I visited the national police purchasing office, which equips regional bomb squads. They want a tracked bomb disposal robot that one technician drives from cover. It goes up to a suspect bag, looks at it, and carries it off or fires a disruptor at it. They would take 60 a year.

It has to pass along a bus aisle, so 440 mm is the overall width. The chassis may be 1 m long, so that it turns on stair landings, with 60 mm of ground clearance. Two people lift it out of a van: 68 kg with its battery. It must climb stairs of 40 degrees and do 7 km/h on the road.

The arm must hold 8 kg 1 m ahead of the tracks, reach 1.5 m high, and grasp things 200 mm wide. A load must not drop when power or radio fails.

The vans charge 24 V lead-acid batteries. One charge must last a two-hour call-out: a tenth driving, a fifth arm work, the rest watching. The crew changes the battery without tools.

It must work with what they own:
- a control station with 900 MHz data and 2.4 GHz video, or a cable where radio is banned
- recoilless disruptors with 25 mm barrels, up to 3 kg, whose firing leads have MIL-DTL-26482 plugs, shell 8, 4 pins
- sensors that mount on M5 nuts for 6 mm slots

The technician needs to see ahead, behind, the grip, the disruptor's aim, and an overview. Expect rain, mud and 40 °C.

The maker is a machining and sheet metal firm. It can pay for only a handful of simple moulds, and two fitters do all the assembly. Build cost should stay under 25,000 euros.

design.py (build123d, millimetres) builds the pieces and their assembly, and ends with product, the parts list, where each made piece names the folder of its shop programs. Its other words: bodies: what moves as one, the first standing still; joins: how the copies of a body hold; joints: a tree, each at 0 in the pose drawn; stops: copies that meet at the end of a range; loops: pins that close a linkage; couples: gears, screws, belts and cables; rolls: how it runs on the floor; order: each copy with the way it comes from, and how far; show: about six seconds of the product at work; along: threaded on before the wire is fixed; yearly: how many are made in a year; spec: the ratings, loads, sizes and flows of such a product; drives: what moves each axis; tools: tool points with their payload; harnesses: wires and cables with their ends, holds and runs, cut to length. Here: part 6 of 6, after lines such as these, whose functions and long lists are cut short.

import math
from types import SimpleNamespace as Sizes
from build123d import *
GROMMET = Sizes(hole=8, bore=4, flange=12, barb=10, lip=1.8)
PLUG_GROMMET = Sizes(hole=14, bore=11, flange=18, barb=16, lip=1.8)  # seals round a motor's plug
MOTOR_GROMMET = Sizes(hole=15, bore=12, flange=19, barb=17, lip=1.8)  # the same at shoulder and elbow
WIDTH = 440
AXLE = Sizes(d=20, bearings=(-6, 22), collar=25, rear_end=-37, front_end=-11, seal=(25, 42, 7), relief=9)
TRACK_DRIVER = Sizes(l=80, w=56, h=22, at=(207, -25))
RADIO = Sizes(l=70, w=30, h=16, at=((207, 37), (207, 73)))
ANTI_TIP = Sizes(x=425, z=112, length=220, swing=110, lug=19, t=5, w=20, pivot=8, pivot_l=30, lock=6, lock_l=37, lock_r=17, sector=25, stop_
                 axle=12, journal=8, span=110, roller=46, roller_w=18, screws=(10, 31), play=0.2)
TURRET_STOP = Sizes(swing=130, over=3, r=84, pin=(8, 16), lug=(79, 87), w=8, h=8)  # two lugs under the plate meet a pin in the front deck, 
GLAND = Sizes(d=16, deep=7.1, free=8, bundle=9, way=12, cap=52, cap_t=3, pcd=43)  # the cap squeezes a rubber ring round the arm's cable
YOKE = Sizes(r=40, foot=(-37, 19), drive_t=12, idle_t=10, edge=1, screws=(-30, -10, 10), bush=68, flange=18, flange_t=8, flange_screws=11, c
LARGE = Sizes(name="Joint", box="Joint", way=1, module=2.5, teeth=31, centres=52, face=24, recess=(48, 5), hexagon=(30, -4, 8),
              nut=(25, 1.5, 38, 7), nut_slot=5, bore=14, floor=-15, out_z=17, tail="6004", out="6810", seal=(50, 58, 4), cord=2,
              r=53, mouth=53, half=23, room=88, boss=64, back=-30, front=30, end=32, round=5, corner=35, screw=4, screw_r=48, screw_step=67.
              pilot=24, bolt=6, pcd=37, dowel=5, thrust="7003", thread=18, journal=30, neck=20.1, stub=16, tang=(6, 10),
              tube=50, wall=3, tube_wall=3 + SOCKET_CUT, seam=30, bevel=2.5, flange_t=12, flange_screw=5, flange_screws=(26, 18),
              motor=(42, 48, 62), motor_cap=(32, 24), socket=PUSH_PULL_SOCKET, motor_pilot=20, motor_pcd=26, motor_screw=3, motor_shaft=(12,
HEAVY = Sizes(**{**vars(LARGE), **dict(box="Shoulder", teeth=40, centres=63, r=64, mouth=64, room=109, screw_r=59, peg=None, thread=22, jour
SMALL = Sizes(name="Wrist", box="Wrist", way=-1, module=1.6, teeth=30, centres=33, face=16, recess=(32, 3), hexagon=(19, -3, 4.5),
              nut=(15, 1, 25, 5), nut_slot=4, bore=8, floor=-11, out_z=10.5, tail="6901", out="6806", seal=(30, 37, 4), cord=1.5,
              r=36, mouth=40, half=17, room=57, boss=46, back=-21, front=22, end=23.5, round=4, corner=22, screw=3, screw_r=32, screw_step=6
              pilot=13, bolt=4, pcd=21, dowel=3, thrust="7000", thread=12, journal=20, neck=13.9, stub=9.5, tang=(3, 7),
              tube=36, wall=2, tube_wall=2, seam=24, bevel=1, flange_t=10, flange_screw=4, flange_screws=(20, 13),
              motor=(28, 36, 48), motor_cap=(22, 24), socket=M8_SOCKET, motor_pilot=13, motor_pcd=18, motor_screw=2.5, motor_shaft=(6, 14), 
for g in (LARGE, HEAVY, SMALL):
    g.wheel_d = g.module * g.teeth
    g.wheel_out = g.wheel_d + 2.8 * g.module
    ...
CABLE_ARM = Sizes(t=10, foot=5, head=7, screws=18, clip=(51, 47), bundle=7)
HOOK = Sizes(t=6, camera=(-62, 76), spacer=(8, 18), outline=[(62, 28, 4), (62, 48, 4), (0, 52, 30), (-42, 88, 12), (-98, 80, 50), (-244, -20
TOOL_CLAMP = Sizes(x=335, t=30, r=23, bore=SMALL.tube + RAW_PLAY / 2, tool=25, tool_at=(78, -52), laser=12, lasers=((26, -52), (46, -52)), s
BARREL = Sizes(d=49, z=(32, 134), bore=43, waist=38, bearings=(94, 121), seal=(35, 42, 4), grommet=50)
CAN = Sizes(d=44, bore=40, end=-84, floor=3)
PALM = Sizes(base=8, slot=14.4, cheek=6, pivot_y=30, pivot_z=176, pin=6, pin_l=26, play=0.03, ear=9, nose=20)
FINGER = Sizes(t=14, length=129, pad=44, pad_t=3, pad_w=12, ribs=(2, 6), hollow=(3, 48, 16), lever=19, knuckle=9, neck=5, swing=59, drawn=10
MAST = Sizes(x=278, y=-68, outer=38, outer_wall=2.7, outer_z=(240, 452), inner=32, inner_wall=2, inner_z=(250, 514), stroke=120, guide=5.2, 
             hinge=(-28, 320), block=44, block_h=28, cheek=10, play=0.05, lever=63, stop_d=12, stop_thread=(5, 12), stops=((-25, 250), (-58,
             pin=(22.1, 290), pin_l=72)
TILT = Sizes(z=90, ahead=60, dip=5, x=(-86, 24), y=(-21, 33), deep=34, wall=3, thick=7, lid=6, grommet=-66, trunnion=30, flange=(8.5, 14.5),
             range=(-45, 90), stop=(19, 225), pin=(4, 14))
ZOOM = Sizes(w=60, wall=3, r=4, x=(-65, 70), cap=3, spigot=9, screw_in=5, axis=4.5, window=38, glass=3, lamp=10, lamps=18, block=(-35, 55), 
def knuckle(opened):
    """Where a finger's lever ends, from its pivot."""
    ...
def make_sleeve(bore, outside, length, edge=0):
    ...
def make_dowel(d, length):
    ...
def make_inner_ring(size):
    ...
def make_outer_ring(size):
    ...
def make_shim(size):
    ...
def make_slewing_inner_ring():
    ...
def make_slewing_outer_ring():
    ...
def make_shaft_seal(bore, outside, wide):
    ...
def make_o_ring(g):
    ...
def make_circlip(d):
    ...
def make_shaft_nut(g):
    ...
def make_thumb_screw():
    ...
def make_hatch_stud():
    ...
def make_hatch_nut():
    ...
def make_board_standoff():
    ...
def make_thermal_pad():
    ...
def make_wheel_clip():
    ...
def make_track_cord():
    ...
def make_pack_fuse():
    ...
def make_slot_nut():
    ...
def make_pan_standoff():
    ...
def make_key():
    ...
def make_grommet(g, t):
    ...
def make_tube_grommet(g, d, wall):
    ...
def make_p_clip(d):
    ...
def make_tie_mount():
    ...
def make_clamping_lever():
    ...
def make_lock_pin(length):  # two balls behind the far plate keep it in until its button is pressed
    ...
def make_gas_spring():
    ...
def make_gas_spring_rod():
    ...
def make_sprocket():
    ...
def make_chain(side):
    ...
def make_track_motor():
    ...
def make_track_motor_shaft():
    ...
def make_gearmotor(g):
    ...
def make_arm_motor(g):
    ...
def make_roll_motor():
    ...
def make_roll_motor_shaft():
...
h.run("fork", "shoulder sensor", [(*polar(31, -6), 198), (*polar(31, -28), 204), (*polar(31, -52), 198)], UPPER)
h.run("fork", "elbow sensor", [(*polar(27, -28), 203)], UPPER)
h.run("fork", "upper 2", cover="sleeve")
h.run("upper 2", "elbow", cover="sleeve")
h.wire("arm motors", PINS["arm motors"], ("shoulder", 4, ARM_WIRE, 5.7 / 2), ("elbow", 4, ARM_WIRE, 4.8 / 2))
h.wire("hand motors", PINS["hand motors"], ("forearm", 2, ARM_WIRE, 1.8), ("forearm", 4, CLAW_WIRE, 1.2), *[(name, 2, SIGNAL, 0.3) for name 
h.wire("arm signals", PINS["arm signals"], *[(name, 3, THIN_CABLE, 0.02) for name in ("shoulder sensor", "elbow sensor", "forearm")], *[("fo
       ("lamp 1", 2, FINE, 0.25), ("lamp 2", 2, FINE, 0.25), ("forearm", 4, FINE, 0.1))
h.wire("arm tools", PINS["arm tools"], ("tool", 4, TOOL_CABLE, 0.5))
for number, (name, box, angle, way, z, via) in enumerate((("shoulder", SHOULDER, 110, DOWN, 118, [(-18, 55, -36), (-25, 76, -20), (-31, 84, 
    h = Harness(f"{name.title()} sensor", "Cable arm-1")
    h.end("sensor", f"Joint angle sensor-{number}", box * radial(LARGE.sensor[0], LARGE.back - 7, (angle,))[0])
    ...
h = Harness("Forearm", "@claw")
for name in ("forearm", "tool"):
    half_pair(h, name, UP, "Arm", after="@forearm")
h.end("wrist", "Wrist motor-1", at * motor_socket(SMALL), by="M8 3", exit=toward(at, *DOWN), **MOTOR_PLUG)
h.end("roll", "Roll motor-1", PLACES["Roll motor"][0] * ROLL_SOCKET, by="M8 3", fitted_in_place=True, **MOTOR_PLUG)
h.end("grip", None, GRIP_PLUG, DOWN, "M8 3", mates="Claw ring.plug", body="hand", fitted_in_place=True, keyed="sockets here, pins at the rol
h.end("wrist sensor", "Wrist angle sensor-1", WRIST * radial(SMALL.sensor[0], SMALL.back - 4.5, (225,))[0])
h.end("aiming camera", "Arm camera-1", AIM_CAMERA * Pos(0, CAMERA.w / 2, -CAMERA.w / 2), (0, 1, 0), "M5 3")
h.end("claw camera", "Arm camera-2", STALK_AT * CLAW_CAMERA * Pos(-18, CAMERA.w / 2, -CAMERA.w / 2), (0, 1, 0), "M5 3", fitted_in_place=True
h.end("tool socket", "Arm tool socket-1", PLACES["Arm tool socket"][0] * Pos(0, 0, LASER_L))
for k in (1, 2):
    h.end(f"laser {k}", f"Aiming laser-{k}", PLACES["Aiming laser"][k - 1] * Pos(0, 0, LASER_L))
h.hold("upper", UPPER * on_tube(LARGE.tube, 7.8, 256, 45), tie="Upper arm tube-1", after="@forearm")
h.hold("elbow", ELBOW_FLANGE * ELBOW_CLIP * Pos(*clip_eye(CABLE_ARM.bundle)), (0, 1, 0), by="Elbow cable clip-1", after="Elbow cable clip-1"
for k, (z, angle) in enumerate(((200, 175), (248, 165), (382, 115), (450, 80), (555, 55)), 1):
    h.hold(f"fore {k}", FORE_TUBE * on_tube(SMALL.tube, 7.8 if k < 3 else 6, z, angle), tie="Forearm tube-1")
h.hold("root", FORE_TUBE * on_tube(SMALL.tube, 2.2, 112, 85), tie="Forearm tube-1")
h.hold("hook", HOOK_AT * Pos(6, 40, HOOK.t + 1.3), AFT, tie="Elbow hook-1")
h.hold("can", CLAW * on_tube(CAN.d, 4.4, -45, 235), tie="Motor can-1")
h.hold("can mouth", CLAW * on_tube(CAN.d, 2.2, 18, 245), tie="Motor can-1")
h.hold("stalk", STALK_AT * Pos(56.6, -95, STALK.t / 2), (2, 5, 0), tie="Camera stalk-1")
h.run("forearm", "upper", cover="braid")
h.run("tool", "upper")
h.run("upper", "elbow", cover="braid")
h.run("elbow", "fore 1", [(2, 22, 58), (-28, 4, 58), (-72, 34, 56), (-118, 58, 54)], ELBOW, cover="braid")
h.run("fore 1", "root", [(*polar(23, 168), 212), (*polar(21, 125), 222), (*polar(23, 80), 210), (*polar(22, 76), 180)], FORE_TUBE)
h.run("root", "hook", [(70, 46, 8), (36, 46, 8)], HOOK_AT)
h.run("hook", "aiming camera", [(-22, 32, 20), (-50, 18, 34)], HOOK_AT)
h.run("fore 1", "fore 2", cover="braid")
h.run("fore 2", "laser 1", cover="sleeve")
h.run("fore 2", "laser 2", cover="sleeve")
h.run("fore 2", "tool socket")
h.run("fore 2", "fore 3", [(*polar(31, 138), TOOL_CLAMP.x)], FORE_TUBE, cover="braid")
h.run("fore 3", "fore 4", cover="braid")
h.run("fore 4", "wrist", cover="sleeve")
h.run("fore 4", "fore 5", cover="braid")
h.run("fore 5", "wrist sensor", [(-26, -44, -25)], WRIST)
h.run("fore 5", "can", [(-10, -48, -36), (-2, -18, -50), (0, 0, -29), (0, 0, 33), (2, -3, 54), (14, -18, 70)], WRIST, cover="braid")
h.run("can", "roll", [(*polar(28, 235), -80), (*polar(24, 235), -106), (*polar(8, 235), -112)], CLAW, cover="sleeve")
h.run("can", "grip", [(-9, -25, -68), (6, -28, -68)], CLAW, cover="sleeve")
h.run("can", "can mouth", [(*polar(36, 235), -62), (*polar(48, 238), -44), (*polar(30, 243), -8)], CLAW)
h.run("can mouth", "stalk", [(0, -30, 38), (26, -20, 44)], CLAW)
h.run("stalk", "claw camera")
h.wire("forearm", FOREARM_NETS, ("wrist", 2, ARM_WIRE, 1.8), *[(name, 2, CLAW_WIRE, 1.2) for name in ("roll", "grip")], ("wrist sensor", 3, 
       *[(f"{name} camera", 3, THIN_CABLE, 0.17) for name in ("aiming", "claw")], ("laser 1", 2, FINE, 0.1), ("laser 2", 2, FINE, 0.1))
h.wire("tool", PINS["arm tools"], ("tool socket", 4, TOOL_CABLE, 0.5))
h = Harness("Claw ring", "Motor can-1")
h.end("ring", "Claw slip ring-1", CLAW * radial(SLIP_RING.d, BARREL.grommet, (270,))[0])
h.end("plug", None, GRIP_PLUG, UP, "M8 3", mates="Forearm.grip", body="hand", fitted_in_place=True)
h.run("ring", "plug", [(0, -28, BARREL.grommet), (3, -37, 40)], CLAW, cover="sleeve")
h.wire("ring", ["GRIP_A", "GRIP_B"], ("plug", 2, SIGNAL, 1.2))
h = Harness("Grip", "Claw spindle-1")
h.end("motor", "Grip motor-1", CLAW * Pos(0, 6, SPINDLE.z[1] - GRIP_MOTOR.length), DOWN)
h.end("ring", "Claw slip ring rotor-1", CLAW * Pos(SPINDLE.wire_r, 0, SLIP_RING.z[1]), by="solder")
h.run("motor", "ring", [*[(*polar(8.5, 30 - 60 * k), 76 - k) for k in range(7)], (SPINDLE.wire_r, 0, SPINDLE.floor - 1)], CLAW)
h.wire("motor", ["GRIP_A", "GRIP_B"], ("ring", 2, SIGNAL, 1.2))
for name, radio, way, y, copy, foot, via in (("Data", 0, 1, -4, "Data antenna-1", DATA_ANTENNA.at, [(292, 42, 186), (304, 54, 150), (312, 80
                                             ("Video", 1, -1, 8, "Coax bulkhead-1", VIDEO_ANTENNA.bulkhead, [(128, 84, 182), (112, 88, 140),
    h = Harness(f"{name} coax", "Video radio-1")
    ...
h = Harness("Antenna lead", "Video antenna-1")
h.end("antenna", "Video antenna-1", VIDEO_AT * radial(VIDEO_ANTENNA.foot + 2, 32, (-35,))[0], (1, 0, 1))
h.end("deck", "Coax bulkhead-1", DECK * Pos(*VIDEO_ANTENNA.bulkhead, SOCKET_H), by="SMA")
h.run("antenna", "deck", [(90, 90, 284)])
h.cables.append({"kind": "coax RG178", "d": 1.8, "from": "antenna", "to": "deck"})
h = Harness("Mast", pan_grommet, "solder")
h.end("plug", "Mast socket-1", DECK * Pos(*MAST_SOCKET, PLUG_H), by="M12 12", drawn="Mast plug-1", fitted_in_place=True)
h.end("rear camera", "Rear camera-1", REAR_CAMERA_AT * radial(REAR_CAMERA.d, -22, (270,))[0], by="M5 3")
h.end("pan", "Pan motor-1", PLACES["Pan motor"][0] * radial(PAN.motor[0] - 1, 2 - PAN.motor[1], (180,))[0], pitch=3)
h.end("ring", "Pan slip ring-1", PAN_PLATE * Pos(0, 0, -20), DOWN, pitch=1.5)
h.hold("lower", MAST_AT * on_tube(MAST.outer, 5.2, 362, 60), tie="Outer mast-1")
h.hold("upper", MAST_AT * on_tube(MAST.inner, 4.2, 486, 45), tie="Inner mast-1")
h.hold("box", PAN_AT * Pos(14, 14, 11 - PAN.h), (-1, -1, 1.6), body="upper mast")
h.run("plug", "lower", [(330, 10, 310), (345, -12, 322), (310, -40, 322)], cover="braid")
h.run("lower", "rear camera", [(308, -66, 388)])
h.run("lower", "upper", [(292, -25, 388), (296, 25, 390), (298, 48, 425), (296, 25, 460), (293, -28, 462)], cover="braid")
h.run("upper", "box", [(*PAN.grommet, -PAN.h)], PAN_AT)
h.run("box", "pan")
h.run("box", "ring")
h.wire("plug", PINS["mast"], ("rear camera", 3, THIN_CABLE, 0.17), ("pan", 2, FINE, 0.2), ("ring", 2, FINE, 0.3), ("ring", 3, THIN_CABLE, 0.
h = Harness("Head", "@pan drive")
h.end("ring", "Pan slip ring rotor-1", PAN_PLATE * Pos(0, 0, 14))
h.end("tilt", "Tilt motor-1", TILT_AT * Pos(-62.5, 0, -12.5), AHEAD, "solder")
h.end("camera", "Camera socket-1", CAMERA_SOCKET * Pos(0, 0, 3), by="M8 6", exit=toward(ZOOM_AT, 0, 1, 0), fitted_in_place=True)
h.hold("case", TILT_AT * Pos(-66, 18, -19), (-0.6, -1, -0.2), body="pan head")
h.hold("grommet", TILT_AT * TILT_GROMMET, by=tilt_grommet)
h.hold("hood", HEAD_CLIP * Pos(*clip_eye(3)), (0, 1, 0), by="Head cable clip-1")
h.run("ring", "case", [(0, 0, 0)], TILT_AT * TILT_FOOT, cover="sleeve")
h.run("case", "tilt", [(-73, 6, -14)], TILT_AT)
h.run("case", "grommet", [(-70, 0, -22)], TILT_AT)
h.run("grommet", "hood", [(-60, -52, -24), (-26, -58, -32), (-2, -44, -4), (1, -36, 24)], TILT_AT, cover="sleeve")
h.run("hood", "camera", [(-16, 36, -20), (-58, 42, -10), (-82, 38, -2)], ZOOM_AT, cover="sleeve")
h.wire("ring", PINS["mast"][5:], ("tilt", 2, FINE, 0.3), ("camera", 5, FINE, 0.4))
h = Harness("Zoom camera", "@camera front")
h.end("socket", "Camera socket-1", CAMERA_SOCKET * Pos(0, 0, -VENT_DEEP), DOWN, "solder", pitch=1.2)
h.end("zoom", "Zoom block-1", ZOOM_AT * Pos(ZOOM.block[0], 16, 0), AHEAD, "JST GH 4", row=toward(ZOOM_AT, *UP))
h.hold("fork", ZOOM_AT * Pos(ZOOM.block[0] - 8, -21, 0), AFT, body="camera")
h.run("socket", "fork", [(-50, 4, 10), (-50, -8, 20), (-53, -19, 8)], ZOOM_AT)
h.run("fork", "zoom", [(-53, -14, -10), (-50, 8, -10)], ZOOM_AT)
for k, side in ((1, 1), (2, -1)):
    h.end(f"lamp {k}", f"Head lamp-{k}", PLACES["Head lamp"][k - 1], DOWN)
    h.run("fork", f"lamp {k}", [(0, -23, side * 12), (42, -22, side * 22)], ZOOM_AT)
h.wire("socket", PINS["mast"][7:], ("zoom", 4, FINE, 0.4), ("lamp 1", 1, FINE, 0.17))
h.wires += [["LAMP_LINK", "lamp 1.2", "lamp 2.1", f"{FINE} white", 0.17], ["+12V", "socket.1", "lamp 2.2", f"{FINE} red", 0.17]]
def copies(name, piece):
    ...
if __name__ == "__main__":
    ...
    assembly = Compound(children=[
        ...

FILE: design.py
        *copies("Bearing 6002 inner ring", make_inner_ring("6002")),  # Bearing 6002 inner ring
        *copies("Bearing 6002 outer ring", make_outer_ring("6002")),  # Bearing 6002 outer ring
        *copies("Bearing 6004 inner ring", make_inner_ring("6004")),  # Bearing 6004 inner ring
        *copies("Bearing 6004 outer ring", make_outer_ring("6004")),  # Bearing 6004 outer ring
        *copies("Bearing 6800 inner ring", make_inner_ring("6800")),  # Bearing 6800 inner ring
        *copies("Bearing 6800 outer ring", make_outer_ring("6800")),  # Bearing 6800 outer ring
        *copies("Bearing 6901 inner ring", make_inner_ring("6901")),  # Bearing 6901 inner ring
        *copies("Bearing 6901 outer ring", make_outer_ring("6901")),  # Bearing 6901 outer ring
        *copies("Bearing 6806 inner ring", make_inner_ring("6806")),  # Bearing 6806 inner ring
        *copies("Bearing 6806 outer ring", make_outer_ring("6806")),  # Bearing 6806 outer ring
        *copies("Bearing 6810 inner ring", make_inner_ring("6810")),  # Bearing 6810 inner ring
        *copies("Bearing 6810 outer ring", make_outer_ring("6810")),  # Bearing 6810 outer ring
        *copies("Bearing 7000 inner ring", make_inner_ring("7000")),  # Bearing 7000 inner ring
        *copies("Bearing 7000 outer ring", make_outer_ring("7000")),  # Bearing 7000 outer ring
        *copies("Bearing 7003 inner ring", make_inner_ring("7003")),  # Bearing 7003 inner ring
        *copies("Bearing 7003 outer ring", make_outer_ring("7003")),  # Bearing 7003 outer ring
        *copies("Slewing inner ring", make_slewing_inner_ring()),  # Slewing inner ring
        *copies("Slewing outer ring", make_slewing_outer_ring()),  # Slewing outer ring
        *copies("Shim 6004", make_shim("6004")),  # Shim 6004
        *copies("Shim 6901", make_shim("6901")),  # Shim 6901
        *copies("Shim 7000", make_shim("7000")),  # Shim 7000
        *copies("Shim 7003", make_shim("7003")),  # Shim 7003
        *copies("Joint seal", make_shaft_seal(*LARGE.seal)),  # Joint seal
        *copies("Wrist seal", make_shaft_seal(*SMALL.seal)),  # Wrist seal
        *copies("Axle seal", make_shaft_seal(*AXLE.seal)),  # Axle seal
        *copies("Claw seal", make_shaft_seal(*BARREL.seal)),  # Claw seal
        *copies("Circlip 8", make_circlip(8)),  # Circlip 8
        *copies("Circlip 15", make_circlip(15)),  # Circlip 15
        *copies("Circlip 20", make_circlip(20)),  # Circlip 20
        *copies("Circlip 30", make_circlip(30)),  # Circlip 30
        *copies("Joint O-ring", make_o_ring(LARGE)),  # Joint O-ring
        *copies("Shoulder O-ring", make_o_ring(HEAVY)),  # Shoulder O-ring
        *copies("Wrist O-ring", make_o_ring(SMALL)),  # Wrist O-ring
        *copies("Dowel 5", make_dowel(LARGE.dowel, 16)),  # Dowel 5
        *copies("Dowel 3", make_dowel(SMALL.dowel, 10)),  # Dowel 3
        *copies("Finger pin", make_dowel(PALM.pin, PALM.pin_l)),  # Finger pin
        *copies("Grip stop pin", make_dowel(PALM.pin, PALM.pin_l)),  # Grip stop pin
        *copies("Tilt stop pin", make_dowel(*TILT.pin)),  # Tilt stop pin
        *copies("Turret stop pin", make_dowel(*TURRET_STOP.pin)),  # Turret stop pin
        *copies("Tail pivot", make_dowel(ANTI_TIP.pivot, ANTI_TIP.pivot_l)),  # Tail pivot
        *copies("Hatch stud", make_hatch_stud()),  # Hatch stud
        *copies("Hatch nut", make_hatch_nut()),  # Hatch nut
        *copies("Board standoff", make_board_standoff()),  # Board standoff
        *copies("Thermal pad", make_thermal_pad()),  # Thermal pad
        *copies("Wheel clip", make_wheel_clip()),  # Wheel clip
        *copies("Track cord", make_track_cord()),  # Track cord
        *copies("Turret cable seal", make_sleeve(GLAND.bundle, GLAND.d, GLAND.free)),  # Turret cable seal
        *copies("Pack fuse", make_pack_fuse()),  # Pack fuse
        *copies("Joint lock nut", make_shaft_nut(LARGE)),  # Joint lock nut
        *copies("Wrist lock nut", make_shaft_nut(SMALL)),  # Wrist lock nut
        *copies("Thumb screw M5x12", make_thumb_screw()),  # Thumb screw M5x12
        *copies("Slot nut", make_slot_nut()),  # Slot nut
        *copies("Pan standoff", make_pan_standoff()),  # Pan standoff
        *copies("Key", make_key()),  # Key
        *copies("Grommet", make_grommet(GROMMET, 3)),  # Grommet
        *copies("Plug grommet", make_grommet(PLUG_GROMMET, CAN.floor)),  # Plug grommet
        *copies("Upper arm grommet", make_tube_grommet(MOTOR_GROMMET, LARGE.tube, LARGE.tube_wall)),  # Upper arm grommet
        *copies("Forearm grommet", make_tube_grommet(PLUG_GROMMET, SMALL.tube, SMALL.wall)),  # Forearm grommet
        *copies("Camera spacer", make_sleeve(3.2, *HOOK.spacer)),  # Camera spacer
        *copies("Vent", make_vent()),  # Vent
        *copies("Turret cable clip", make_p_clip(GLAND.bundle)),  # Turret cable clip
        *copies("Elbow cable clip", make_p_clip(CABLE_ARM.bundle)),  # Elbow cable clip
        *copies("Clip spacer", make_sleeve(4.2, *YOKE.clip_spacer)),  # Clip spacer
        *copies("Head cable clip", make_p_clip(3)),  # Head cable clip
        *copies("Tie mount", make_tie_mount()),  # Tie mount
        *copies("Clamping lever", make_clamping_lever()),  # Clamping lever
        *copies("Lock pin", make_lock_pin(ANTI_TIP.lock_l)),  # Lock pin
        *copies("Mast pin", make_lock_pin(MAST.pin_l)),  # Mast pin
        *copies("Sprocket", make_sprocket()),  # Sprocket
        *copies("Left chain", make_chain(-1)),  # Left chain
        *copies("Right chain", make_chain(1)),  # Right chain
        *copies("Track motor", make_track_motor()),  # Track motor
        *copies("Track motor shaft", make_track_motor_shaft()),  # Track motor shaft
        *copies("Turret motor", make_gearmotor(LARGE)),  # Turret motor
        *copies("Turret motor shaft", make_gearmotor_shaft(LARGE)),  # Turret motor shaft
        *copies("Shoulder motor", make_arm_motor(LARGE)),  # Shoulder motor
        *copies("Shoulder motor shaft", make_gearmotor_shaft(LARGE)),  # Shoulder motor shaft
        *copies("Elbow motor", make_arm_motor(LARGE)),  # Elbow motor
        *copies("Elbow motor shaft", make_gearmotor_shaft(LARGE)),  # Elbow motor shaft
        *copies("Wrist motor", make_arm_motor(SMALL)),  # Wrist motor
        *copies("Wrist motor shaft", make_gearmotor_shaft(SMALL)),  # Wrist motor shaft
        *copies("Roll motor", make_roll_motor()),  # Roll motor
        *copies("Roll motor shaft", make_roll_motor_shaft()),  # Roll motor shaft
        *copies("Grip motor", make_grip_motor()),  # Grip motor
        *copies("Grip lead screw", make_grip_screw()),  # Grip lead screw
        *copies("Pan motor", make_pan_motor()),  # Pan motor
        *copies("Pan motor shaft", flatted_shaft(3, 6, 15)),  # Pan motor shaft
        *copies("Tilt motor", make_tilt_motor()),  # Tilt motor
        *copies("Tilt motor shaft", flatted_shaft(6, 20, 14)),  # Tilt motor shaft
        *copies("Joint angle sensor", make_angle_sensor(LARGE)),  # Joint angle sensor
        *copies("Joint angle sensor rotor", make_sensor_rotor(LARGE)),  # Joint angle sensor rotor
        *copies("Wrist angle sensor", make_angle_sensor(SMALL)),  # Wrist angle sensor
        *copies("Wrist angle sensor rotor", make_sensor_rotor(SMALL)),  # Wrist angle sensor rotor
        *copies("Claw slip ring", make_slip_ring()),  # Claw slip ring
        *copies("Claw slip ring rotor", make_slip_ring_rotor()),  # Claw slip ring rotor
        *copies("Pan slip ring", make_capsule_ring()),  # Pan slip ring
        *copies("Pan slip ring rotor", make_capsule_rotor()),  # Pan slip ring rotor
        *copies("Arm camera", make_arm_camera()),  # Arm camera
        *copies("Arm camera lens", make_sleeve(0, 21.9, 2)),  # Arm camera lens
        *copies("Front camera", make_front_camera()),  # Front camera
        *copies("Front camera lens", make_sleeve(0, 21.9, 2)),  # Front camera lens
        *copies("Rear camera", make_rear_camera()),  # Rear camera
        *copies("Rear camera lens", make_sleeve(0, 21.9, 2)),  # Rear camera lens
        *copies("Turret lamp", make_turret_lamp()),  # Turret lamp
        *copies("Turret lamp lens", make_sleeve(0, 21.9, 2)),  # Turret lamp lens
        *copies("Zoom block", make_zoom_block()),  # Zoom block
        *copies("Camera window", make_sleeve(0, ZOOM.window, ZOOM.glass)),  # Camera window
        *copies("Head lamp", make_sleeve(0, ZOOM.lamp - 0.1, 8, 0.5)),  # Head lamp
        *copies("Aiming laser", make_sleeve(0, TOOL_CLAMP.laser, LASER_L, 1)),  # Aiming laser
        *copies("Power switch", make_power_switch()),  # Power switch
        *copies("Stop button", make_stop_button()),  # Stop button
        *copies("Arming key", make_arming_key()),  # Arming key
        *copies("Arm tool socket", make_arm_tool_socket()),  # Arm tool socket
        *copies("Camera socket", make_camera_socket()),  # Camera socket
        *copies("Charge socket", make_socket()),  # Charge socket
        *copies("Tether socket", make_socket()),  # Tether socket
        *copies("Tool socket", make_tool_socket()),  # Tool socket
        *copies("Mast socket", make_socket()),  # Mast socket
        *copies("Mast plug", make_mast_plug()),  # Mast plug
        *copies("Microphone", make_microphone()),  # Microphone
        *copies("Speaker", make_speaker()),  # Speaker
        *copies("Coax bulkhead", make_coax_bulkhead()),  # Coax bulkhead
        *copies("Data antenna", make_data_antenna()),  # Data antenna
        *copies("Video antenna", make_video_antenna()),  # Video antenna
        *copies("Track driver", make_module(TRACK_DRIVER)),  # Track driver
        *copies("Data radio", make_module(RADIO)),  # Data radio
        *copies("Video radio", make_module(RADIO)),  # Video radio
        *copies("Battery", make_battery()),  # Battery
        *copies("Gas spring", make_gas_spring()),  # Gas spring
        *copies("Gas spring rod", make_gas_spring_rod()),  # Gas spring rod
        *copies("Eye spacer", make_sleeve(ANTI_TIP.pivot + 0.2, 14, 5)),  # Eye spacer
    ])

product = {
    "name": "Tracked bomb disposal robot",
    "yearly": 60,
    "pieces": PIECES,
    "bodies": BODIES,
    "joins": JOINS,
    "joints": sorted(JOINTS, key=lambda j: j["name"].endswith("worm")),
    "couples": COUPLES,
    "loops": [{"between": ["crosshead", name], "type": "slot", "at": spot(at, *knuckle(0)), "axis": toward(at, *UP), "along": toward(CLAW, 0, 1, 0)} for name, at in FINGERS.items()]
             + [{"between": ["spring tube", "anti-tip bar"], "at": spot(TUBE_EYE), "axis": toward(TUBE_EYE, *UP)}],
    "stops": [{"joint": "mast fold", "at": 0, "between": ["Outer mast-1", "Mast stop-1"]},
              {"joint": "mast fold", "at": MAST.fold, "between": ["Outer mast-1", "Mast stop-2"]},
              *[{"joint": "mast slide", "at": at, "between": ["Inner mast-1", guide_screw]} for at in (0, MAST.stroke)],
              *[{"joint": "tilt", "at": TILT.dip + end, "between": [tilt_stop, pin]} for end, pin in zip(TILT.range, tilt_pins)],
              {"joint": "grip", "at": GRIP[1], "between": ["Crosshead-1", "Grip stop pin-1"]},
              *[{"joint": "anti-tip bar", "at": at, "between": ["Tail stop-1", "Tail bracket-1"]} for at in (0, ANTI_TIP.swing)]],
    "rolls": {"along": [-1, 0, 0], "wheels": [["left track", "Tyre-1"], ["right track", "Tyre-3"]]},  # the driven tyres run on their tracks, and these on the floor
    "drives": DRIVES,
    "tools": [{"on": "Palm-1", "at": spot(CLAW, 0, 0, PALM.pivot_z + FINGER.length - FINGER.pad / 2), "payload_kg": 8}],
    "harnesses": HARNESSES,
    "order": robot.steps,
    "show": [{"move": {"roll": 300, "pan": -40}, "seconds": 1.5},
             {"move": {"shoulder": -45, "elbow": 25, "wrist": -10, "grip": GRIP[1], "pan": 0, "tilt": -15}, "seconds": 1.5},
             {"move": {"grip": 0}, "seconds": 0.7},
             {"move": {"shoulder": 20, "elbow": 10, "wrist": -30, "claw roll": 180, "tilt": 15}, "seconds": 1.5},
             {"move": {"turret": 70, "pan": 35}, "seconds": 1.3},
             {"move": {"turret": 0, "shoulder": 0, "elbow": 0, "wrist": 0, "pan": 0, "tilt": 0, "roll": 0}, "seconds": 1.5}],
    "spec": {"grams": 68000, "size": [None, WIDTH, None], "volts": 24, "run_hours": 2},
}
